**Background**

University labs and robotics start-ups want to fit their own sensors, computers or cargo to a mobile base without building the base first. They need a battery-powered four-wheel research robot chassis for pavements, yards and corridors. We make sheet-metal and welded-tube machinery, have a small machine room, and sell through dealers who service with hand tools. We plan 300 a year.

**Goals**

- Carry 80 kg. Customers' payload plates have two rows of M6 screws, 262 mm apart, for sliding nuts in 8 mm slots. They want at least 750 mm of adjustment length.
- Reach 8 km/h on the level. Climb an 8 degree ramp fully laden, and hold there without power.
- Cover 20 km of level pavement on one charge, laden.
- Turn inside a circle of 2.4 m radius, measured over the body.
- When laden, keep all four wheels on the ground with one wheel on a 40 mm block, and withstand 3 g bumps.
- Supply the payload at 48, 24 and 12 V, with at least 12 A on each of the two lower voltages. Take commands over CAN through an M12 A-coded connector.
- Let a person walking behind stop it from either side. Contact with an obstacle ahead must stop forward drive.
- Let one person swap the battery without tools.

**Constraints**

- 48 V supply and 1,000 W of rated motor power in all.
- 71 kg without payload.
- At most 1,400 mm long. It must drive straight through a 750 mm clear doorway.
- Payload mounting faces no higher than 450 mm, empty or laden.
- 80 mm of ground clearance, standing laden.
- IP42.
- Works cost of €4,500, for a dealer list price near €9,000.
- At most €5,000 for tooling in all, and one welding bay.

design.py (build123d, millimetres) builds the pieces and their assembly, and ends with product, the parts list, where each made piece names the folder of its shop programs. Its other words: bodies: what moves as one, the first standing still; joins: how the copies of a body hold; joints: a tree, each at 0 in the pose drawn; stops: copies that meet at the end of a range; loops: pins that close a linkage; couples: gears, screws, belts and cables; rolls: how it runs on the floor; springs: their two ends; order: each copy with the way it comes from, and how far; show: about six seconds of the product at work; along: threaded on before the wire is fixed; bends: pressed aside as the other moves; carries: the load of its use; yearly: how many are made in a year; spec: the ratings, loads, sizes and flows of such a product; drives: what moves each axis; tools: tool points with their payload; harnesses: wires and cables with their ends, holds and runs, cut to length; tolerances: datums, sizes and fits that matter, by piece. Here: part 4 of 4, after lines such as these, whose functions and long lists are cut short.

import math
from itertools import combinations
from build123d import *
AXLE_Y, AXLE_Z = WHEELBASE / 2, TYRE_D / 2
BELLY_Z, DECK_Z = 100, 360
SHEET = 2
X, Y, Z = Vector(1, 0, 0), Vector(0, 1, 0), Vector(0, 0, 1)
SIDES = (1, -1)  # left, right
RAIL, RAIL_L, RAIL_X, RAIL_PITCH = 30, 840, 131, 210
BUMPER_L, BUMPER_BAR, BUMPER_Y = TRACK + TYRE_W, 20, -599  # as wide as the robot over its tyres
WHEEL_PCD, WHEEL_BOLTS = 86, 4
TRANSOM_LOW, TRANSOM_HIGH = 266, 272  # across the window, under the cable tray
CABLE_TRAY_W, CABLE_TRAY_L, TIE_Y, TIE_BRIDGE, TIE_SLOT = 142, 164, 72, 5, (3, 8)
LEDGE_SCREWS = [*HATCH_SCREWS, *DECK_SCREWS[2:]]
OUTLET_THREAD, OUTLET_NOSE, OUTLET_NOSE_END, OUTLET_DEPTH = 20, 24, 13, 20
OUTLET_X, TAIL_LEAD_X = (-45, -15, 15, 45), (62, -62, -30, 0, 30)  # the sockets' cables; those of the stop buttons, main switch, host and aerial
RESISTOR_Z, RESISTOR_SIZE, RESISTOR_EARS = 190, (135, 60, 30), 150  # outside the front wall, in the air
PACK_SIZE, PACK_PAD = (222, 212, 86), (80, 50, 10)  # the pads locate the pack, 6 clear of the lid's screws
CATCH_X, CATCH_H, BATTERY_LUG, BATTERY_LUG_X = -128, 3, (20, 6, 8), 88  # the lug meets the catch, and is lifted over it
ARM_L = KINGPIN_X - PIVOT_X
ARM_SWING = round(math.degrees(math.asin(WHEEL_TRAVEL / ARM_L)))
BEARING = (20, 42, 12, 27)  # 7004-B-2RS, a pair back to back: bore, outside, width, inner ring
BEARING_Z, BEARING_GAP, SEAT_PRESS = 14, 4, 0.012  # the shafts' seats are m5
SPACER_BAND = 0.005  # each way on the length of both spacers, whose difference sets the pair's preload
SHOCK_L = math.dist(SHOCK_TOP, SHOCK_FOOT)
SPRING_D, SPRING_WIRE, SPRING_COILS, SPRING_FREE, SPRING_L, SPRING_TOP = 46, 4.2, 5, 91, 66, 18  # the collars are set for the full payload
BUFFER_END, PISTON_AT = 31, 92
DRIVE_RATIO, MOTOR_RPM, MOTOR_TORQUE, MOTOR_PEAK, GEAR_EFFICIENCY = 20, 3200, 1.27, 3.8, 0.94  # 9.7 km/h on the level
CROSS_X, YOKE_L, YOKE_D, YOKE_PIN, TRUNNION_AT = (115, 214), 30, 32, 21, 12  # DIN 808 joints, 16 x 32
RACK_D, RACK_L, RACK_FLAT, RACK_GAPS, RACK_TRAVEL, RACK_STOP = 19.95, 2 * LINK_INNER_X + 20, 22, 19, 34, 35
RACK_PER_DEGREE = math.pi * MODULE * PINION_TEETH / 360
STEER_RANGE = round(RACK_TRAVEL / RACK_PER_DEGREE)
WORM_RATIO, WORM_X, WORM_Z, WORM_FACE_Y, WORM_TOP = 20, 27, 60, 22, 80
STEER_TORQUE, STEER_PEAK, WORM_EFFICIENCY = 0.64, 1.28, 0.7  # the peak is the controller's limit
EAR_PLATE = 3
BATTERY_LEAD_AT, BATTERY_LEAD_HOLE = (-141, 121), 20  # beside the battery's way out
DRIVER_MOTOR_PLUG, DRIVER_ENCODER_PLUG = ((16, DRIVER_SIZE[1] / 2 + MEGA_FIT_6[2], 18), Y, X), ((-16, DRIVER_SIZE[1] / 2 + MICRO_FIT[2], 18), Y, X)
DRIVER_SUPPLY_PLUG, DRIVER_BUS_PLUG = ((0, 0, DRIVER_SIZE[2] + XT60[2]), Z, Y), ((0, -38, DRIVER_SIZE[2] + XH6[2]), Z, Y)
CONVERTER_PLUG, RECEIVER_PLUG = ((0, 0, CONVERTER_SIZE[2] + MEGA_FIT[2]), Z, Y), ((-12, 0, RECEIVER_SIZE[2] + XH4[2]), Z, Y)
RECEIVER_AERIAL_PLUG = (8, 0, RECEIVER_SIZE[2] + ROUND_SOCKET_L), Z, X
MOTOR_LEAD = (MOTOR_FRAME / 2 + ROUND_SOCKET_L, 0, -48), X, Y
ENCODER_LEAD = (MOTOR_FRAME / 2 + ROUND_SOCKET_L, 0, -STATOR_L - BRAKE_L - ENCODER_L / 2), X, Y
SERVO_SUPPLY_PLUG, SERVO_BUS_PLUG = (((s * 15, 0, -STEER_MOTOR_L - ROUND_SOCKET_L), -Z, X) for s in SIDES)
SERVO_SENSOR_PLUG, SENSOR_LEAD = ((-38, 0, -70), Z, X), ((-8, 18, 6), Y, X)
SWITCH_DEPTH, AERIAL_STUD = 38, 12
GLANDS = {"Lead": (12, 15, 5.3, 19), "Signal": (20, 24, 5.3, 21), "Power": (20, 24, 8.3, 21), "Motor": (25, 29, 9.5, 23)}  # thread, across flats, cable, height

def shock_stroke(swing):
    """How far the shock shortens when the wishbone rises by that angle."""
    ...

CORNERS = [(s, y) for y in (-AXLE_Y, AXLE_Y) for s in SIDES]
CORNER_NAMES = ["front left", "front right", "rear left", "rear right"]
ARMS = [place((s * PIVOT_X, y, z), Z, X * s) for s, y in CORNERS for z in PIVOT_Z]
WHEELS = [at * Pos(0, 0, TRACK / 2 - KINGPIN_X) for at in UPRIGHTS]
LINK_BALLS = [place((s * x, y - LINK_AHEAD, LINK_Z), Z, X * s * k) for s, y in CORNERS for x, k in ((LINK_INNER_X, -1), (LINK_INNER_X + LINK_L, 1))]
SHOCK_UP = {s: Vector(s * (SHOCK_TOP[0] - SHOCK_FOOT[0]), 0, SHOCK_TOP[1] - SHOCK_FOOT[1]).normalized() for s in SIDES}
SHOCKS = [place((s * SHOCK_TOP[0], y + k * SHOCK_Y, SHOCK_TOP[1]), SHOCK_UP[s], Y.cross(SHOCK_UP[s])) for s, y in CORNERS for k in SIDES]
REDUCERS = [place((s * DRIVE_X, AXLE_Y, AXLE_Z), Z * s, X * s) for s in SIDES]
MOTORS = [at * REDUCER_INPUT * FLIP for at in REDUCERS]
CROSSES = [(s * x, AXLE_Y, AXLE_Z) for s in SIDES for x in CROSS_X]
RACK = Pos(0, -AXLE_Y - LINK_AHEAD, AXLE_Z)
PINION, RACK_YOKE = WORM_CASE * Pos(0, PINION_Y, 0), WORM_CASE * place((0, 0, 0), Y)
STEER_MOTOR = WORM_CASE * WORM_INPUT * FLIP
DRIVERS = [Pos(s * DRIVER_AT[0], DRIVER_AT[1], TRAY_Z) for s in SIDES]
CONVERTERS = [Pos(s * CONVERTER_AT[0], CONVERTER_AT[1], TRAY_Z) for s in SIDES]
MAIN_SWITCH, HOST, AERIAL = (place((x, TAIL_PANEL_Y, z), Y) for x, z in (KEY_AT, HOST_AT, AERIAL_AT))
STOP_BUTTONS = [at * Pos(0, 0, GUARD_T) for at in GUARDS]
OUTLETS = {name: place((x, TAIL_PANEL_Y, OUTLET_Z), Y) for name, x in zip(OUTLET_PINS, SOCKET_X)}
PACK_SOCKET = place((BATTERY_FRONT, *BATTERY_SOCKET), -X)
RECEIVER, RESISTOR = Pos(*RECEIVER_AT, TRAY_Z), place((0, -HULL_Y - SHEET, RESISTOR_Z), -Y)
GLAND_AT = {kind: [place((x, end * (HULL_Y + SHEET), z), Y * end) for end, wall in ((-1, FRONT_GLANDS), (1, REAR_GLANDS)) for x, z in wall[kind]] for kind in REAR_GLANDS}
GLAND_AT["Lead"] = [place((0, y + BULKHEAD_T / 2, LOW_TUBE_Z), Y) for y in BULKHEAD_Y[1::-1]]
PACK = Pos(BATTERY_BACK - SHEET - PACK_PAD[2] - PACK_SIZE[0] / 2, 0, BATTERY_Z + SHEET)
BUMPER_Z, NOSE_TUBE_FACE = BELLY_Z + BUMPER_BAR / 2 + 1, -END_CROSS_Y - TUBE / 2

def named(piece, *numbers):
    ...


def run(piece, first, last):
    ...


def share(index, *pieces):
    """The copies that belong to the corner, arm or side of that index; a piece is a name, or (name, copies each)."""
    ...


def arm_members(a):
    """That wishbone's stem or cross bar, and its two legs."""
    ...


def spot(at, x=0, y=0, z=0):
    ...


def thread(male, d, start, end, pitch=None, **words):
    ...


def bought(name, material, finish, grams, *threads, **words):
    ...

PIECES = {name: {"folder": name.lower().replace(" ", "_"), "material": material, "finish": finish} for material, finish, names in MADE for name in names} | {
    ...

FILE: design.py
    **{f"{kind} gland": bought(f"{'nylon' if kind == 'Lead' else 'split nylon'} cable gland M{size}, long thread, with a reducing insert for {cable} mm", "PA6", "black plastic", size - 8,
                               thread(True, size, (0, 0, 0), (0, 0, -9), 1.5)) for kind, (size, _, cable, _) in GLANDS.items()},
    "Gland nut": bought("split lock nut M20 x 1.5, nylon", "PA6", "black plastic", 1.3, thread(False, 20, (0, 0, 0), (0, 0, 5))),
    "Motor gland nut": bought("split lock nut M25 x 1.5, nylon", "PA6", "black plastic", 1.7, thread(False, 25, (0, 0, 0), (0, 0, 5))),
    "Large panel nut": bought("lock nut M16 x 1.5, nylon", "PA6", "black plastic", 1.3, thread(False, 16, (0, 0, 0), (0, 0, 5), 1.5)),
    "Small panel nut": bought("lock nut M12 x 1.5, nylon", "PA6", "black plastic", 0.8, thread(False, 12, (0, 0, 0), (0, 0, 5), 1.5)),
    "Lead grommet": bought("push-in rubber grommet for a 12 mm hole, bore 8, 2 mm panel", "rubber", "black rubber", 1),
    "Tray grommet": bought("push-in rubber grommet for a 20 mm hole, bore 16, 3 mm panel", "rubber", "black rubber", 3),
}

# Bodies, joints and what joins the copies of each body
HUBS = named("Front hub", 1, 2) + named("Rear hub", 1, 2)
BALL_BOLT = ("Link screw", "Link nut")
BODIES = {"frame": ["Low longeron-1"],
          "pinion": ["Pinion-1", "Pinion key-1", "Sensor magnet-1", "Worm wheel-1", *named("Pinion bearing inner", 1, 2)],
          "steering rotor": ["Steering rotor-1", "Worm-1"],
          "rack": ["Rack-1", *named("Inner ball", 1, 2), *share(0, *BALL_BOLT), *share(2, *BALL_BOLT)],
          "left stop button": ["Stop button head-1"],
          "right stop button": ["Stop button head-2"],
          "main switch": ["Main switch knob-1"]}
JOINTS, LOOPS, STOPS, SPRINGS, JOINS = [], [], [], [], []


def joint(name, kind, on, moves, at, axis, span=None, **words):
    JOINTS.append({"name": name, "type": kind, "on": on, "moves": moves, "at": list(at), "axis": list(axis), **({"range": span} if span else {}), **words})


def join(how, first, *others):
    JOINS.extend([first, other, how] for other in others)


joint("steering", "hinge", "frame", "pinion", spot(PINION), -Z, [-STEER_RANGE, STEER_RANGE])
joint("steering rotor", "hinge", "frame", "steering rotor", spot(STEER_MOTOR), Y)
joint("rack", "slide", "frame", "rack", spot(RACK), X, [-RACK_STOP, RACK_STOP])
for d, button in enumerate(("left stop button", "right stop button")):
    joint(button, "slide", "frame", button, spot(STOP_BUTTONS[d]), -Y, [0, 5], holds_by=share(d, "Stop button head", "Stop button body"))
joint("main switch", "hinge", "frame", "main switch", spot(MAIN_SWITCH, z=8), -Y, [0, 90], holds_by=["Main switch knob-1", "Main switch body-1"])
COUPLES = [{"follows": "rack", "drive": "steering", "ratio": RACK_PER_DEGREE, "between": ["Rack-1", "Pinion-1"]},
           {"follows": "steering rotor", "drive": "steering", "ratio": WORM_RATIO, "between": ["Worm-1", "Worm wheel-1"], "unit": True}]
DRIVES = [{"joint": "steering", "by": ["Steering stator-1", "Steering rotor-1"], "rated": round(STEER_TORQUE * WORM_RATIO * WORM_EFFICIENCY, 2),
           "peak": round(STEER_PEAK * WORM_RATIO * WORM_EFFICIENCY, 1), "speed": 200}]

for c, ((s, y), corner) in enumerate(zip(CORNERS, CORNER_NAMES)):
    lower, upper, upright, link, wheel = (f"{corner} {part}" for part in ("lower arm", "upper arm", "upright", "link", "wheel"))
    for a, arm in ((2 * c, lower), (2 * c + 1, upper)):
        middle, *legs = arm_members(a)
        BODIES[arm] = [middle, *legs, *share(a, ("Wishbone eye", 2), ("Pivot bush", 2), "Arm rod end", "Camber nut")]
        for n, leg in enumerate(legs, 2 * a + 1):
            join("weld", leg, middle, f"Wishbone eye-{n}")  # MIG, in a jig
            join("press", f"Pivot bush-{n}", f"Wishbone eye-{n}")  # plastic bushes are moulded oversize, and drawn as fitted
    BODIES[lower] += share(c, "Shock bridge", ("Shock lug", 2)) + share(2 * c + 1, ("Shock screw", 2))
    BODIES[upright] = share(c, "Upright", ("Wheel bearing outer", 2), "Outer spacer", "Circlip", ("Arm ball", 2), ("Kingpin screw", 2), "Link ball") + share(2 * c + 1, *BALL_BOLT)
    BODIES[link] = share(c, "Link rod", "Inner rod end", "Inner toe nut", "Link rod end", "Toe nut")
    BODIES[wheel] = [HUBS[c], *share(c, ("Wheel bearing inner", 2), "Inner spacer", "Hub nut", "Rim", "Tyre", "Hub cap", ("Wheel bolt", WHEEL_BOLTS))]
    join("weld", f"Shock bridge-{c + 1}", arm_members(2 * c)[0], *share(c, ("Shock lug", 2)))
    join("press", f"Upright-{c + 1}", *share(c, ("Wheel bearing outer", 2)))
    join("press", HUBS[c], *share(c, ("Wheel bearing inner", 2)))
    join("press", *share(c, "Rim", "Hub cap"))
    joint(f"{corner} suspension", "hinge", "frame", lower, spot(ARMS[2 * c]), -Y * s, [-ARM_SWING, ARM_SWING], holds_by="load")  # the load moves it against its two springs
    joint(upper, "hinge", "frame", upper, spot(ARMS[2 * c + 1]), -Y * s, [-ARM_SWING - 0.5, ARM_SWING + 0.5])
    joint(f"{corner} kingpin", "ball", lower, upright, spot(ARMS[2 * c], ARM_L), Z)
    joint(link, "ball", "rack" if y < 0 else "frame", link, spot(LINK_BALLS[2 * c]), X)
    joint(wheel, "hinge", upright, wheel, spot(WHEELS[c]), X)
    LOOPS += [{"between": [upper, upright], "type": "ball", "at": spot(ARMS[2 * c + 1], ARM_L), "axis": list(Z)},
              {"between": [link, upright], "type": "ball", "at": spot(LINK_BALLS[2 * c + 1]), "axis": list(Z)}]
    for n in (2 * c + 1, 2 * c + 2):
        rod, damper, at = f"shock {n} rod", f"shock {n} body", SHOCKS[n - 1]
        BODIES[rod], BODIES[damper] = [f"Damper rod-{n}"], [f"Damper body-{n}"]
        joint(f"shock {n} swing", "hinge", "frame", rod, spot(at), Y, [-3, 3])
        joint(f"shock {n} stroke", "slide", rod, damper, spot(at, z=-PISTON_AT), SHOCK_UP[s], [shock_stroke(-ARM_SWING), shock_stroke(ARM_SWING)])
        LOOPS.append({"between": [damper, lower], "at": spot(at, z=-SHOCK_L), "axis": list(Y)})
        SPRINGS.append({"copy": f"Spring-{n}", "from": [rod, spot(at, z=-SPRING_TOP)], "to": [damper, spot(at, z=-SPRING_TOP - SPRING_L)]})
    STOPS += [{"joint": f"{corner} suspension", "at": k * ARM_SWING, "between": share(2 * c, "Damper rod", "Damper body")} for k in SIDES]

for d, (s, side) in enumerate(zip(SIDES, ("left", "right"))):
    drive, spin, inner, sleeve, bar, outer = (f"{side} {part}" for part in ("drive", "rotor", "inner cross", "shaft sleeve", "shaft bar", "outer cross"))
    BODIES[drive], BODIES[spin] = share(d, "Reducer output") + share(2 * d, "Shaft yoke", "Spring pin"), share(d, "Drive rotor", "Reducer input")
    BODIES[inner], BODIES[outer] = share(2 * d, "Shaft cross"), share(2 * d + 1, "Shaft cross")
    BODIES[sleeve], BODIES[bar] = share(d, "Shaft sleeve"), share(d, "Shaft bar")
    BODIES[f"rear {side} wheel"] += share(2 * d + 1, "Shaft yoke", "Spring pin")
    join("press", *share(d, "Drive rotor", "Reducer input"))  # the reducer's own collet clamps the motor's shaft
    join("press", *share(2 * d, "Spring pin", "Shaft yoke"), f"Reducer output-{d + 1}")  # spring pins are 0.3 oversize, and drawn as fitted
    join("press", *share(2 * d + 1, "Spring pin", "Shaft yoke"), HUBS[2 + d])
    joint(drive, "hinge", "frame", drive, spot(REDUCERS[d]), X)
    joint(spin, "hinge", "frame", spin, spot(MOTORS[d]), Y * s)
    joint(inner, "hinge", drive, inner, CROSSES[2 * d], Z)
    joint(sleeve, "hinge", inner, sleeve, CROSSES[2 * d], Y)
    joint(bar, "slide", sleeve, bar, (s * sum(CROSS_X) / 2, AXLE_Y, AXLE_Z), X * s, [-7, 7])
    joint(outer, "hinge", bar, outer, CROSSES[2 * d + 1], Y)
    LOOPS += [{"between": [outer, f"rear {side} wheel"], "at": spot(Pos(CROSSES[2 * d + 1]), z=k * TRUNNION_AT), "axis": list(Z)} for k in SIDES]
    COUPLES.append({"follows": spin, "drive": drive, "ratio": DRIVE_RATIO, "between": share(d, "Reducer input", "Reducer output"), "unit": True})
    # The motor sits on the frame, and reaches this joint through its reducer and half shaft
    DRIVES.append({"joint": f"rear {side} wheel", "by": share(d, "Drive stator", "Drive rotor"), "rated": round(MOTOR_TORQUE * DRIVE_RATIO * GEAR_EFFICIENCY, 1),
                   "peak": round(MOTOR_PEAK * DRIVE_RATIO * GEAR_EFFICIENCY), "speed": round(6 * MOTOR_RPM / DRIVE_RATIO), "brake": True})

WALLS = ["Front wall-1", "Rear wall-1"]
for n in (1, 2):  # the frame and the bumper are MIG welded
    join("weld", f"Low longeron-{n}", *named("End cross tube", 1, 2), *run("Bulkhead", 1, 4), *WALLS, "Steering shelf-1", "Battery slide-1")
    join("weld", f"Top longeron-{n}", *named("Top cross tube", 1, 2), *run("Bulkhead", 1, 4), *WALLS, *named("Shock beam", 1, 2), "Hatch ledge-1")
    join("weld", f"Shock beam-{n}", *share(n - 1, ("Shock boss", 2)))
    join("weld", f"Top longeron-{n}", *share(n - 1, ("Rail sleeve", 4)))
    join("stake", f"Top cross tube-{n}", *share(n - 1, ("Rivet nut", 2)), f"Deck rivet nut-{n}")
    join("stake", f"Low longeron-{n}", *share(n + 1, ("Rivet nut", 2)))
    join("weld", f"Cable tray-{n}", *share(n - 1, ("Bulkhead", 2)))
    join("weld", f"Shear web-{n}", *named("Bulkhead", 1, 2), f"Low longeron-{n}", "Shock beam-1")
    join("weld", f"Rear web-{n}", *named("Bulkhead", 3, 4), f"Drive plate-{n}", "Shock beam-2")
    join("weld", f"Tray runner-{n}", WALLS[n - 1])
    join("weld", f"Drive plate-{n}", f"Low longeron-{n}", *named("Bulkhead", 3, 4))
    join("weld", f"Toe bracket-{n}", "Bulkhead-3")
    join("weld", f"Bumper arm-{n}", "Bumper bar-1", f"Bumper flange-{n}")
    join("press", "Steering housing-1", f"Housing dowel-{n}", f"Pinion bearing outer-{n}")
    join("press", "Pinion-1", f"Pinion bearing inner-{n}")
    join("glue", f"Diffuser-{n}", "Nose band-1")
    join("clamp", f"Rack boot-{n}", "Steering housing-1")
join("weld", "Deck-1", "Brow-1", "Nose band-1", "Tail lip-1", "Tail band-1", "Left skirt-1", "Right skirt-1")  # TIG, ground flush
join("weld", "Brow-1", "Nose band-1")
join("weld", "Tail lip-1", "Tail band-1")
join("weld", "Battery case-1", "Battery foot-1", "Battery lug-1")
join("press", "Steering housing-1", "Rack bush-1")
join("press", "Rack yoke-1", "Guide key-1")
join("press", "Steering rotor-1", "Worm-1")  # the gearbox's own collet clamps the motor's shaft
join("glue", "Sensor magnet-1", "Pinion-1")
join("glue", "Safety edge-1", "Bumper bar-1")  # double-sided foam tape, as under the pack and the receiver
join("glue", "Battery pack-1", "Battery case-1", *named("Pack pad", 1, 2))
join("glue", *named("Pack pad", 3, 2, 4))
join("glue", "Radio receiver-1", "Control tray-1")
join("glue", "Hatch gasket-1", "Hatch ledge-1")  # self-adhesive, as are the pads, buffers and guides
join("glue", "Control tray-1", *named("Battery buffer", 1, 2), *named("Top guide", 1, 2))
join("snap", "Tray grommet-1", "Control tray-1")
for n, tube in enumerate(("End cross tube-1", "End cross tube-1", "Bumper bar-1"), 1):
    join("snap", f"Lead grommet-{n}", tube)
join("weld", "End cross tube-1", *run("Bumper sleeve", 1, 4))
join("press", "Hatch ledge-1", *run("Deck post", 1, len(LEDGE_SCREWS)))  # posts and nuts are clinched: the sheet flows into their groove
join("press", "Rear wall-1", *named("Clinch nut M5", 1, 2, 5, 6, 9, 11))
join("press", "Front wall-1", *named("Clinch nut M5", 3, 4, 7, 8, 10, 12), *named("Clinch nut M4", 13, 14))
join("press", "Battery slide-1", "Clinch nut M5-13")
join("press", "Control tray-1", *run("Clinch nut M5", 14, 17), *run("Clinch nut M4", 5, 12), *run("Clinch nut M3", 1, 8))
join("press", "Nose cover-1", *run("Clinch nut M3", 9, 11), *named("Cover spacer", 1, 2))
join("press", "Tail panel-1", *named("Clinch nut M5", 18, 19))
join("press", "Battery case-1", *run("Clinch nut M4", 1, 4), *named("Clinch nut M3", 12, 13))


# Order of assembly. Screws that have no lock nut or patch go in with medium threadlocker.
# Nuts and posts are clinched into the loose sheets under a press, and plugged for coating. The welding jig pins the bulkheads through
# their drilled pivot holes on spacers, and sets ledge and top cross tubes by the deck's holes.

def put(what, way=Z, travel=40):
    return {"put": [what] if isinstance(what, str) else what, "from": list(way), "travel": travel}


def lead(what, *moves):
    """Several straight moves, from its place outward."""
    return {"put": [what] if isinstance(what, str) else what, "path": [list(move) for move in moves]}


def group(name, first, *steps):
    return {"group": name, "steps": [{"put": [first] if isinstance(first, str) else first}, *steps]}


def arm_steps(a):
    s, y = CORNERS[a // 2]
    lugs = [put(share(a // 2, "Shock bridge")), put(share(a // 2, ("Shock lug", 2)))] * (a % 2 == 0)
    inward = Y if y < 0 else -Y
    middle, *legs = arm_members(a)
    return [group(f"arm {a + 1}", middle, *[put(leg, Y * s * k) for leg, k in zip(legs, SIDES)],
                  put(share(a, ("Wishbone eye", 2)), -X * s), *lugs, *[put(f"Pivot bush-{2 * a + n}", Y * s * k) for n, k in zip((1, 2), SIDES)],
                  put(share(a, "Pivot sleeve"), Y, 115), put(share(a, "Camber nut"), X * s), put(share(a, "Arm rod end", "Arm ball"), X * s)),
            put(f"@arm {a + 1}", X * s, 150), lead(share(a, "Pivot bolt"), inward * 132, X * s * 53, Z * -200), put(share(a, "Pivot nut"), -inward, 20)]


def shock_steps(c, j):
    # The damper stays closed: the spring goes on over its lower eye, and the collar is screwed on behind it
    s, n, aside = CORNERS[c][0], 2 * c + j + 1, Y * SIDES[j]
    return [group(f"shock {n}", f"Damper rod-{n}", put(f"Spring-{n}", -SHOCK_UP[s], 90), put(f"Damper body-{n}", -SHOCK_UP[s], 60)),
            put(f"@shock {n}", X * s, 120), lead(named("Shock screw", 2 * c + n, 2 * c + n + 2), aside * 30, X * s * 120)]


def corner_steps(c):
    (s, y), n = CORNERS[c], c + 1
    out, rings = X * s, ("Wheel bearing outer", "Wheel bearing inner")
    return [*arm_steps(2 * c), *arm_steps(2 * c + 1), *shock_steps(c, 0), *shock_steps(c, 1),
            group(f"upright {n}", f"Upright-{n}", put(share(2 * c, *rings), out), put(share(c, "Outer spacer", "Inner spacer"), out), put(share(2 * c + 1, *rings), out),
                  put(f"Circlip-{n}", out), put(HUBS[c], out, 70), put(f"Hub nut-{n}", -out)),
            put(f"@upright {n}", out, 60), put(f"Kingpin screw-{2 * n - 1}", -Z, 45), put(f"Kingpin screw-{2 * n}", Z, 45),
            *[put(f"Spring pin-{2 * c - 2}", Y)] * (y > 0),
            group(f"link {n}", f"Link rod-{n}", put(f"Inner toe nut-{n}", -out), put(share(c, "Inner rod end", "Inner ball"), -out),
                  put(f"Toe nut-{n}", out), put(share(c, "Link rod end", "Link ball"), out)),
            put(f"@link {n}", -Y, 25), put(share(c, ("Link screw", 2)), Z, 47), put(share(c, ("Link nut", 2)), -Z, 17)]


ORDER = [
    group("front wall", "Front wall-1", put(named("Clinch nut M5", 3, 4, 10), -X), put(named("Clinch nut M5", 7, 8, 12), X), put([*named("Clinch nut M4", 13, 14), "Tray runner-1"], Y)),
    group("rear wall", "Rear wall-1", put(named("Clinch nut M5", 1, 2, 9), -X), put(named("Clinch nut M5", 5, 6, 11), X), put("Tray runner-2", -Y)),
    group("ledge", "Hatch ledge-1", put(run("Deck post", 1, len(LEDGE_SCREWS)), -Z, 10)),
    group("slide", "Battery slide-1", put("Clinch nut M5-13", -Z)),
    group("frame", named("Low longeron", 1, 2), put(named("End cross tube", 1, 2)), put(run("Bulkhead", 1, 4)), put("Steering shelf-1"), put("@slide"), put("@front wall"), put("@rear wall"),
          put([*named("Drive plate", 1, 2), *named("Shear web", 1, 2)]), put(named("Rear web", 1, 2)), put(named("Toe bracket", 1, 2), -Y), put(named("Shock beam", 1, 2), Z, 60),
          put(named("Top longeron", 1, 2)), put(run("Shock boss", 1, 4), Y, 50), put("Cable tray-1", -Y, 150), put("Cable tray-2", Y, 150), put(named("Top cross tube", 1, 2)), put("@ledge"),
          put(run("Rail sleeve", 1, 8)), put(run("Bumper sleeve", 1, 4), -Y)),
    {"put": ["@frame"]},
    put(named("Deck rivet nut", 1, 2)), put(run("Rivet nut", 1, 8), -Z), put("Lead grommet-1", Y, 15), put("Lead grommet-2", -Y, 15),
    put(named("Plate stud", 1, 2), X, 15), put(named("Plate stud", 3, 4), -X, 15), lead("Brake resistor-1", Y * -10, Z * 220), put(named("Case screw", 15, 16), -Y, 15),
    group("bumper", "Bumper bar-1", put(named("Bumper arm", 1, 2), Y), put([*named("Bumper flange", 1, 2), "Lead grommet-3"], Y), put("Safety edge-1", -Y)),
    put("@bumper", -Y), put(run("Bumper screw", 1, 4), Y),
    lead(named("Lead gland", 1, 2), Y * 15, Z * -60), lead(named("Small panel nut", 1, 2), Y * -10, Z * -60),
    group("control box", "Control tray-1", put([*run("Clinch nut M3", 1, 8), *run("Clinch nut M4", 5, 12)], -Z), put(run("Clinch nut M5", 14, 17)),
          put([*named("Battery buffer", 1, 2), *named("Top guide", 1, 2)], -Z), put([*run("Standoff", 1, 8), "Tray grommet-1"]),
          put([*named("Servo driver", 1, 2), "Converter 24 V-1", "Converter 12 V-1", "Radio receiver-1", "Power board-1", "Control board-1"]),
          put([*run("Case screw", 7, 14), *run("Board screw", 1, 8)])),
    put("@control box", -X, 330), put(run("Hull screw", 1, 4), -Z, 15),
]
for d, s in enumerate(SIDES):
    ORDER += [group(f"drive {d + 1}", share(d, "Reducer case", "Reducer output", "Reducer input"),
                    put(share(d, "Drive stator", "Drive rotor", "Drive brake", "Drive encoder"), -Y), put(share(d, ("Motor screw", 4)), -Y, 130)),
              {"put": [f"@drive {d + 1}"], "path": [[0, 0, 70], [-s * 34, 0, 0], [0, 420, 0]]}, put(share(d, ("Reducer screw", 4)), X * s),
              put(share(d, ("Shaft yoke", 2), ("Shaft cross", 2), "Shaft sleeve", "Shaft bar"), X * s), put(f"Spring pin-{2 * d + 1}")]
ORDER += [
    group("yoke", "Rack yoke-1", put("Guide key-1", -Y)),

    group("steering", "Steering housing-1", put("Rack bush-1", X), put(named("Housing dowel", 1, 2), -Z), put(share(0, "Pinion bearing outer", "Pinion bearing inner"), Z, 60),
          put("Rack-1", -X, 210), put("Pinion-1", Z, 60), put(share(1, "Pinion bearing outer", "Pinion bearing inner"), Z, 70), put("Pinion key-1", X, 10),
          put("@yoke", Y), put("Yoke spring-1", Y), put("Yoke adjuster-1", Y), put("Rack boot-1", X, 95), put("Rack boot-2", -X, 95),
          put("Sensor magnet-1"), put(["Worm case-1", "Worm wheel-1", "Worm-1"], Z, 60), put(run("Reducer screw", 9, 11)), put("Angle sensor-1"),
          put(named("Socket screw", 3, 4)), put(["Steering stator-1", "Steering rotor-1"], Y), put(run("Motor screw", 9, 12), Y, 110)),
    lead("@steering", Z * 6, Y * -250), put(named("Housing screw", 1, 2), -Z),
    *[step for c in range(4) for step in corner_steps(c)],
    group("nose", "Nose cover-1", put(run("Clinch nut M3", 9, 11), Y), lead(named("Cover spacer", 1, 2), Z * 15, Y * 90),
          put(run("Standoff", 9, 11), -Y), put("Light board-1", -Y), put(run("Board screw", 9, 11), -Y)),
    put("@nose", -Y, 130), put([*named("Cover screw", 1, 2), *named("Panel screw", 1, 2)], -Z),
    group("tail", "Tail panel-1", lead(named("Clinch nut M5", 18, 19), Z * 10, Y * -60), put([*[f"{name}-1" for name in OUTLETS], "Host socket-1", "Aerial-1"], Y, 45),
          put(["Main switch body-1", "Main switch knob-1"], Y, 45), put([*run("Outlet nut", 1, 4), "Switch nut-3", "Large panel nut-1", "Small panel nut-3"], -Y), put(run("Outlet cap", 1, 4), Y)),
    put("@tail", Y, 70), put([*named("Cover screw", 3, 4), *named("Panel screw", 3, 4)], -Z),
    # The finished cables are led through the walls' open holes, and the glands' halves are closed round them
    put([*named("Power gland", 1, 2), *run("Signal gland", 1, 3)], -Y, 15), lead([*run("Power gland", 3, 6), *run("Signal gland", 4, 10), *named("Motor gland", 1, 2)], Y * 30, X * 350),
    put(named("Gland nut", 1, 2, 7, 8, 9), Y, 10), put([*run("Gland nut", 3, 6), *run("Gland nut", 10, 16), *named("Motor gland nut", 1, 2)], -Y, 10),
    group("shell", "Deck-1", put("Brow-1", -Y), put("Tail lip-1", Y), put(["Nose band-1", "Tail band-1", "Left skirt-1", "Right skirt-1"], -Z), put(named("Diffuser", 1, 2), Y),
          put(named("Stop guard", 1, 2), Y), *[put(share(d, "Stop button body", "Stop button head"), Y, 80) for d in (0, 1)], put(named("Switch nut", 1, 2), -Y)),
    put("Hatch gasket-1"), put("@shell", Z, 130), put([*named("Deck end screw", 1, 2), "Black deck screw-1", *run("Deck screw", 1, 4)]),
    put(named("Rail", 1, 2)), put(run("Rail screw", 1, 8), Z, 75),
    *[step for d, s in enumerate(SIDES) for step in (lead(share(d, "Side plate"), Z * -20, X * 3 * s, Z * -250), put(share(d + 2, ("Hull screw", 2)), X * s, 15))],
    put("Belly pan-1", -Z), put(run("Panel screw", 5, 8), -Z, 15),
    group("battery", "Battery case-1", put([*named("Clinch nut M4", 1, 2), *named("Clinch nut M3", 12, 13)], X), put(named("Clinch nut M4", 3, 4), -X),
          put("Battery foot-1", -X), put("Battery lug-1", -Y), put(["Battery handle-1", "Power socket-1"], -X), put(named("Case screw", 1, 2), X, 12),
          put(named("Socket screw", 1, 2), -X), put("Battery pack-1", Z, 100), *[put(pad, Z, 100) for pad in run("Pack pad", 1, 4)],
          put("Battery lid-1"), put(named("Case screw", 3, 4), -X), put(named("Case screw", 5, 6), X)),
    lead("@battery", X * -190, Z * CATCH_H, X * -140), put("Thumb screw-3", Z, 15),
    put("Battery door-1", X), put(named("Hull screw", 9, 10), X, 15), put("Battery door-2", -X), put(named("Thumb screw", 1, 2), -X, 15),
    put("Hatch-1"), put(["Black deck screw-2", *run("Deck screw", 5, 14)]),
]
for c, (s, y) in enumerate(CORNERS):
    ORDER += [put(share(c, "Rim", "Tyre"), X * s, 60), put(share(c, ("Wheel bolt", WHEEL_BOLTS), "Hub cap"), X * s)]

# Wiring
# Rails:  48 V   battery pack, 18 Ah, 60 A (120 A for 10 s), through F1 (60 A) and the DC contactor K1, which the main switch pulls in.
#                With all drives and outlets at their ratings it gives 49 A, and 89 A for the seconds of the motors' peak
#         drive  48 V behind the DC contactor K2: 10 A a driver (30 A peak, fused 25 A), 5 A to the steering. The control board precharges
#                it and reads it back, so it finds a short or a welded contact. Above 57 V a chopper leads braking energy to the brake resistor
#         logic  12 V, 1.2 A from the power board's own converter, to control board, light, and the logic of drivers and steering
#         outlets 24 V and 12 V, 15 A each, from current-limited converters that feed nothing else; 48 V, 10 A
#         charge 5 A, through a diode, so that the socket is dead
# Each drive motor and its brake hang on one servo driver by the motor cable, its encoder by the encoder cable; without the drive rail the brakes close.
# The encoders send the rotor's position on their A, B and Z pairs at power-up, so they need no Hall wires.
# The steering servo has its driver built in and reads the angle sensor. Drivers and steering share one CAN bus, the host has the other.
# Either stop button drops RUN, so that the drivers ramp down while the steering holds, and cuts the feed of K2's coil, which a capacitor
# keeps in for that second and a half (stop category 1). The safety edge drops FORWARD at the drivers. Neither needs the processor.
# The brake resistor's thermal switch lies in the same loop, ahead of the buttons: it stops the robot, and K2 takes the resistor off the pack.
POWER_D, SIGNAL_D, MOTOR_CABLE_D = (GLANDS[kind][2] for kind in ("Power", "Signal", "Motor"))
ON_THE_TRAY, IN_THE_FRAME = "Board screw-1", "Cover screw-3"
CAN_CORES = [("CANH", "yellow", 0.1), ("CANL", "green", 0.1), ("GND", "black", 0.25), ("+12V", "red", 0.25)]
HARNESSES = []


def on_board(board_name, plug):
    return {"board": f"{board_name} board-1", "ref": f"J{plug}", "keyed": "by label and length"}


def on_unit(copy, by, at, point, out, row=X, **words):
    """An end on a bought unit, given in the unit's own coordinates."""
    out, row = (list((at * Pos(way)).position - at.position) for way in (out, row))
    return {"on": copy, "by": by, "at": spot(at, *point), "out": out, "row": row, **words}


def in_gland(kind, n):
    copy = f"{kind} gland-{n}"
    return {"by": copy, "at": spot(GLAND_AT[kind][n - 1], z=6), "along": list(Y), **({} if kind == "Lead" else {"after": copy})}


def over_axle(end, x, d):
    """Tied to both edges of the front (end = -1) or the rear (1) cable tray."""
    near, far = ({"tie": f"Cable tray-{1 + (end > 0)}", "at": [x, end * y, TRANSOM_HIGH + SHEET + d / 2 + 0.2], "along": list(Y)} for y in (AXLE_Y - TIE_Y, AXLE_Y + TIE_Y))
    return near, 2 * TIE_Y, far


def harness(name, after, start, way, end, cores, wire=None, cable=None, cover=None, pins=None):
    """Joins like pins of two ends, unless a cable's far pins are given. way: free lengths, holds and points in turn; cores: net, colour and amps from pin 1 on."""
    holds = {f"hold{n}": stop for n, stop in enumerate(way) if isinstance(stop, dict)}
    via = ["a", *[f"hold{n}" if isinstance(stop, dict) else stop for n, stop in enumerate(way)], "b"]
    if cable:
        conductors = {"cables": [{"kind": cable[0], "d": cable[1], "from": "a", "to": "b",
                                  "cores": [[net, str(pin), str(pins[pin - 1] if pins else pin), colour, amps] for pin, (net, colour, amps) in enumerate(cores, 1)]}]}
    else:
        conductors = {"wires": [[net, f"a.{pin}", f"b.{pin}", f"{wire} {colour}", amps] for pin, (net, colour, amps) in enumerate(cores, 1)]}
    HARNESSES.append({"name": name, "after": after, "ends": {"a": start, "b": end}, "holds": holds, "runs": [{"via": via, "cover": cover} if cover else via], **conductors})


def pair(net, amps):
    return [("GND", "black", amps), (net, "red", amps)]


harness("Pack leads", "Battery pack-1", on_unit("Battery pack-1", "lead", PACK, (-PACK_SIZE[0] / 2, -20, 74), Y - X, Z, pitch=7),
        [115], on_unit("Power socket-1", "solder", PACK_SOCKET, (0, 0, -10), -Y - Z, X, pitch=7), pair("VBAT", 49), "AWG8 silicone")
harness("Battery lead", ON_THE_TRAY, {"board": "Power board-1", "ref": "J1"},
        [375, [-75, -10, 310], [-135, 85, 305], [*BATTERY_LEAD_AT, 265], [*BATTERY_LEAD_AT, 220], [-150, 95, 170]],
        on_unit("Power socket-1", "XT90", PACK_SOCKET, (0, 0, EAR_PLATE), Z, Y, amps=60, mm2=10, fitted_in_place=True, after="Thumb screw-3"), pair("VBAT", 49), "AWG8 silicone")
harness("Control link", ON_THE_TRAY, on_board("Power", 13), [55], on_board("Control", 1),
        [("+12V", "red", 1.2), ("GND", "black", 0.6), ("ENABLE", "white", 0.01), ("STOP_SENSE", "yellow", 0.01), ("BAT_SENSE", "blue", 0.01),
         ("DRIVE_SENSE", "green", 0.01), ("PRECHARGE", "grey", 0.01), ("GND", "black", 0.6)], "AWG24")
harness("Receiver lead", ON_THE_TRAY, on_board("Control", 6), [90], on_unit("Radio receiver-1", "JST XH 4", RECEIVER, *RECEIVER_PLUG),
        [("+5V", "red", 0.1), ("GND", "black", 0.1), ("SBUS", "white", 0.01), ("TELEMETRY", "yellow", 0.01)], "AWG26")
harness("Angle sensor lead", IN_THE_FRAME, on_unit("Angle sensor-1", "lead", PINION * Pos(0, 0, WORM_TOP), *SENSOR_LEAD), [80], on_unit("Steering stator-1", "M8 4", STEER_MOTOR, *SERVO_SENSOR_PLUG),
        [("SENSOR_5V", "brown", 0.02), ("CLOCK", "white", 0.01), ("GND", "blue", 0.02), ("ANGLE", "black", 0.01)], cable=("4x0.14 screened cable", 4))
harness("Steering supply", IN_THE_FRAME, on_board("Power", 6), [180, in_gland("Power", 1), 165], on_unit("Steering stator-1", "M12 power 4", STEER_MOTOR, *SERVO_SUPPLY_PLUG),
        pair("VM3", 5), cable=("2x1 rubber cable", POWER_D), pins=(3, 1))
harness("Brake resistor lead", IN_THE_FRAME, on_board("Power", 15), [165, in_gland("Power", 2), 245, [95, -215, 270], [120, -175, 205]],
        on_unit("Brake resistor-1", "lead", RESISTOR, (RESISTOR_SIZE[0] / 2, 0, 18), X, Y),
        [("STOP_FEED", "white", 0.1), ("THERMAL", "brown", 0.1), ("DUMP", "black", 7), ("VDUMP", "red", 7)], cable=("4x1.5 silicone cable", POWER_D))
harness("Steering bus", IN_THE_FRAME, on_board("Control", 4), [110, in_gland("Signal", 3), 160], on_unit("Steering stator-1", "M12 5", STEER_MOTOR, *SERVO_BUS_PLUG),
        CAN_CORES, cable=("4x0.25 screened cable", SIGNAL_D), pins=(4, 5, 3, 2))  # CiA 303-1
harness("Light cable", IN_THE_FRAME, on_board("Control", 8), [110, in_gland("Signal", 1), 140, *over_axle(-1, OUTLET_X[0], SIGNAL_D), 165], {"board": "Light board-1", "ref": "J1", "out": list(Y)},
        [("+12V", "brown", 0.2), ("LEFT", "white", 0.1), ("RIGHT", "green", 0.1)], cable=("3x0.25 cable", SIGNAL_D), pins=(1, 2, 4))  # soldered, under the board's varnish
harness("Safety edge lead", IN_THE_FRAME, on_board("Control", 7) | {"fitted_in_place": True},  # a plug with screw clamps
        [105, in_gland("Signal", 2), 280, [-16, -215, 250], [-8, -220, 165], in_gland("Lead", 1), 114, in_gland("Lead", 2), 210],
        on_unit("Safety edge-1", "lead", Pos(0, BUMPER_Y, BUMPER_Z), (0, -BUMPER_BAR / 2, 0), Y), [("EDGE", "brown", 0.01), ("GND", "white", 0.01)], cable=("2x0.34 cable", SIGNAL_D))
for d, (s, side, volts) in enumerate(zip(SIDES, ("Left", "Right"), (24, 12))):
    driver, mark = f"Servo driver-{d + 1}", side[0]
    harness(f"{side} driver supply", ON_THE_TRAY, on_board("Power", 5 - d), [(100, 235)[d]], on_unit(driver, "XT60", DRIVERS[d], *DRIVER_SUPPLY_PLUG), pair(f"VM{2 - d}", 10), "AWG12 silicone")
    harness(f"{side} driver bus", ON_THE_TRAY, on_board("Control", 2 + d), [115], on_unit(driver, "JST XH 6", DRIVERS[d], *DRIVER_BUS_PLUG),
            [*CAN_CORES, ("RUN", "white", 0.01), ("FORWARD", "blue", 0.01)], "AWG26", cover="twisted")
    harness(f"{volts} V converter leads", ON_THE_TRAY, on_board("Power", 11 + d), [(260, 225)[d]], on_unit(f"Converter {volts} V-1", "Mega-Fit 2x2", CONVERTERS[1 - d], *CONVERTER_PLUG),
            [("GND", "black", 15), (f"AUX{volts}", "yellow", 15), *pair("VCONV", round(15 * volts / 48 / 0.9, 1))], "AWG14 silicone", cover="braid")
    harness(f"{side} motor cable", IN_THE_FRAME, on_unit(driver, "Mega-Fit 2x3", DRIVERS[d], *DRIVER_MOTOR_PLUG), [54, in_gland("Motor", 1 + d), (205, 220)[d], [s * 150, 232, 215]],
            on_unit(f"Drive stator-{d + 1}", "lead", MOTORS[d], *MOTOR_LEAD),
            [(f"U_{mark}", "brown", 10), (f"V_{mark}", "black", 10), (f"W_{mark}", "grey", 10), ("FRAME", "green-yellow", 0), (f"BRAKE_{mark}", "red", 0.3),
             (f"BRAKE_RETURN_{mark}", "blue", 0.3)], cable=("6x1.5 servo cable", MOTOR_CABLE_D))
    harness(f"{side} encoder cable", IN_THE_FRAME, on_unit(driver, "Micro-Fit 2x5", DRIVERS[d], *DRIVER_ENCODER_PLUG), [64, in_gland("Signal", 4 + d), 170, [s * 122, 195, 215]],
            on_unit(f"Drive encoder-{d + 1}", "lead", MOTORS[d], *ENCODER_LEAD),
            [(f"{net}_{mark}", colour, 0.1) for net, colour in zip(("5V", "0V", "A", "NA", "B", "NB", "Z", "NZ"), ("red", "blue", "green", "yellow", "grey", "pink", "white", "brown"))],
            cable=("8x0.14 screened cable", SIGNAL_D))
    harness(f"{side} stop cable", IN_THE_FRAME, on_board("Power", (14, 3)[d]), [115, in_gland("Signal", 6 + d), 140, *over_axle(1, TAIL_LEAD_X[d], SIGNAL_D), 125],
            on_unit(f"Stop button body-{d + 1}", "M12 4", STOP_BUTTONS[d], (0, 0, -SWITCH_DEPTH), -Z, after="Deck end screw-1"),
            [(net, colour, 0.1) for net, colour in zip(("STOP", "STOP_LINK", "STOP_FEED")[d:], ("brown", "white"))], cable=("2x0.34 cable", SIGNAL_D))
for n, (x, name, net, amps) in enumerate(zip(OUTLET_X, OUTLETS, ("CHARGE", "AUX48", "AUX24", "AUX12"), (5, 10, 15, 15)), 1):
    harness(f"{name} cable", IN_THE_FRAME, on_board("Power", 6 + n), [50, in_gland("Power", 2 + n), 138, *over_axle(1, x, POWER_D), 108],
            on_unit(f"{name}-1", "lead", OUTLETS[name], (0, 0, -OUTLET_DEPTH), -Z), pair(net, amps), cable=("2x2.5 cable", POWER_D))
harness("Main switch cable", IN_THE_FRAME, on_board("Power", 2), [135, in_gland("Signal", 8), 140, *over_axle(1, TAIL_LEAD_X[2], SIGNAL_D), 130],
        on_unit("Main switch body-1", "lead", MAIN_SWITCH, (0, 0, -SWITCH_DEPTH), -Z), [("KEY_FEED", "brown", 0.1), ("KEY", "white", 0.1)], cable=("2x0.34 cable", SIGNAL_D))
harness("Host cable", IN_THE_FRAME, on_board("Control", 5), [240, [0, 20, 318], in_gland("Signal", 9), 140, *over_axle(1, TAIL_LEAD_X[3], SIGNAL_D), 148],
        on_unit("Host socket-1", "lead", HOST, (0, 0, -10), -Z),
        [("HOST_H", "yellow", 0.1), ("HOST_L", "green", 0.1), ("GND", "white", 0.1), ("GND", "brown", 0.1)], cable=("4x0.25 screened cable", SIGNAL_D),
        pins=(4, 5, 3, 1))  # CiA 303-1
harness("Aerial lead", IN_THE_FRAME, on_unit("Radio receiver-1", "SMA", RECEIVER, *RECEIVER_AERIAL_PLUG), [260, [85, 10, 322], in_gland("Signal", 10), 140, *over_axle(1, TAIL_LEAD_X[4], SIGNAL_D), 145],
        on_unit("Aerial-1", "lead", AERIAL, (0, 0, -AERIAL_STUD), -Z), [("RADIO", "white", 0.01), ("SCREEN", "black", 0.01)], cable=("coax", SIGNAL_D))

product = {
    "name": "Four-wheel research robot chassis",
    "yearly": 300,
    "pieces": PIECES,
    "bodies": BODIES,
    "joins": JOINS,
    "joints": JOINTS,
    "loops": LOOPS,
    "stops": STOPS,
    "couples": COUPLES,
    "springs": SPRINGS,
    # Each boot folds ahead of the rack's end and the ball joint on it; its small cuff travels with the rack
    "bends": [[f"Rack boot-{d + 1}", copy] for d in (0, 1) for copy in ("Rack-1", *share(d, "Inner rod end", "Inner ball"), *share(2 * d, "Link screw"))],
    "drives": DRIVES,
    "rolls": {"along": [0, -1, 0], "wheels": [[f"{corner} wheel", f"Tyre-{c + 1}"] for c, corner in enumerate(CORNER_NAMES)]},
    "tools": [{"on": "Rail-1", "at": [0, 0, DECK_Z + RAIL], "payload_kg": 80}],
    "carries": [{"on": ["Rail-1", "Rail-2"], "newtons": 785}],
    "tolerances": {name: {"datums": [[r, 0, 0]], "features": [{"at": [r, 0, BEARING_GAP], "place": SPACER_BAND}]}
                   for name, r in (("Inner spacer", BEARING[0] / 2 + 1), ("Outer spacer", BEARING[1] / 2 - 1))},
    "harnesses": HARNESSES,
    "order": ORDER,
    "show": [{"light": True, "seconds": 0.4}, {"move": {"roll": 1000}, "seconds": 2}, {"move": {"steering": STEER_RANGE}, "seconds": 1}, {"move": {"steering": -STEER_RANGE}, "seconds": 1.5},
             {"move": {"steering": 0}, "seconds": 0.8},
             *[{"move": {f"{corner} suspension": swing for corner in diagonal}, "seconds": 0.4} for diagonal in (CORNER_NAMES[::3], CORNER_NAMES[1:3]) for swing in (8, 0)]],
    "spec": {"grams": 71000, "volts": 48, "watts": 1000, "ip": 42},
}
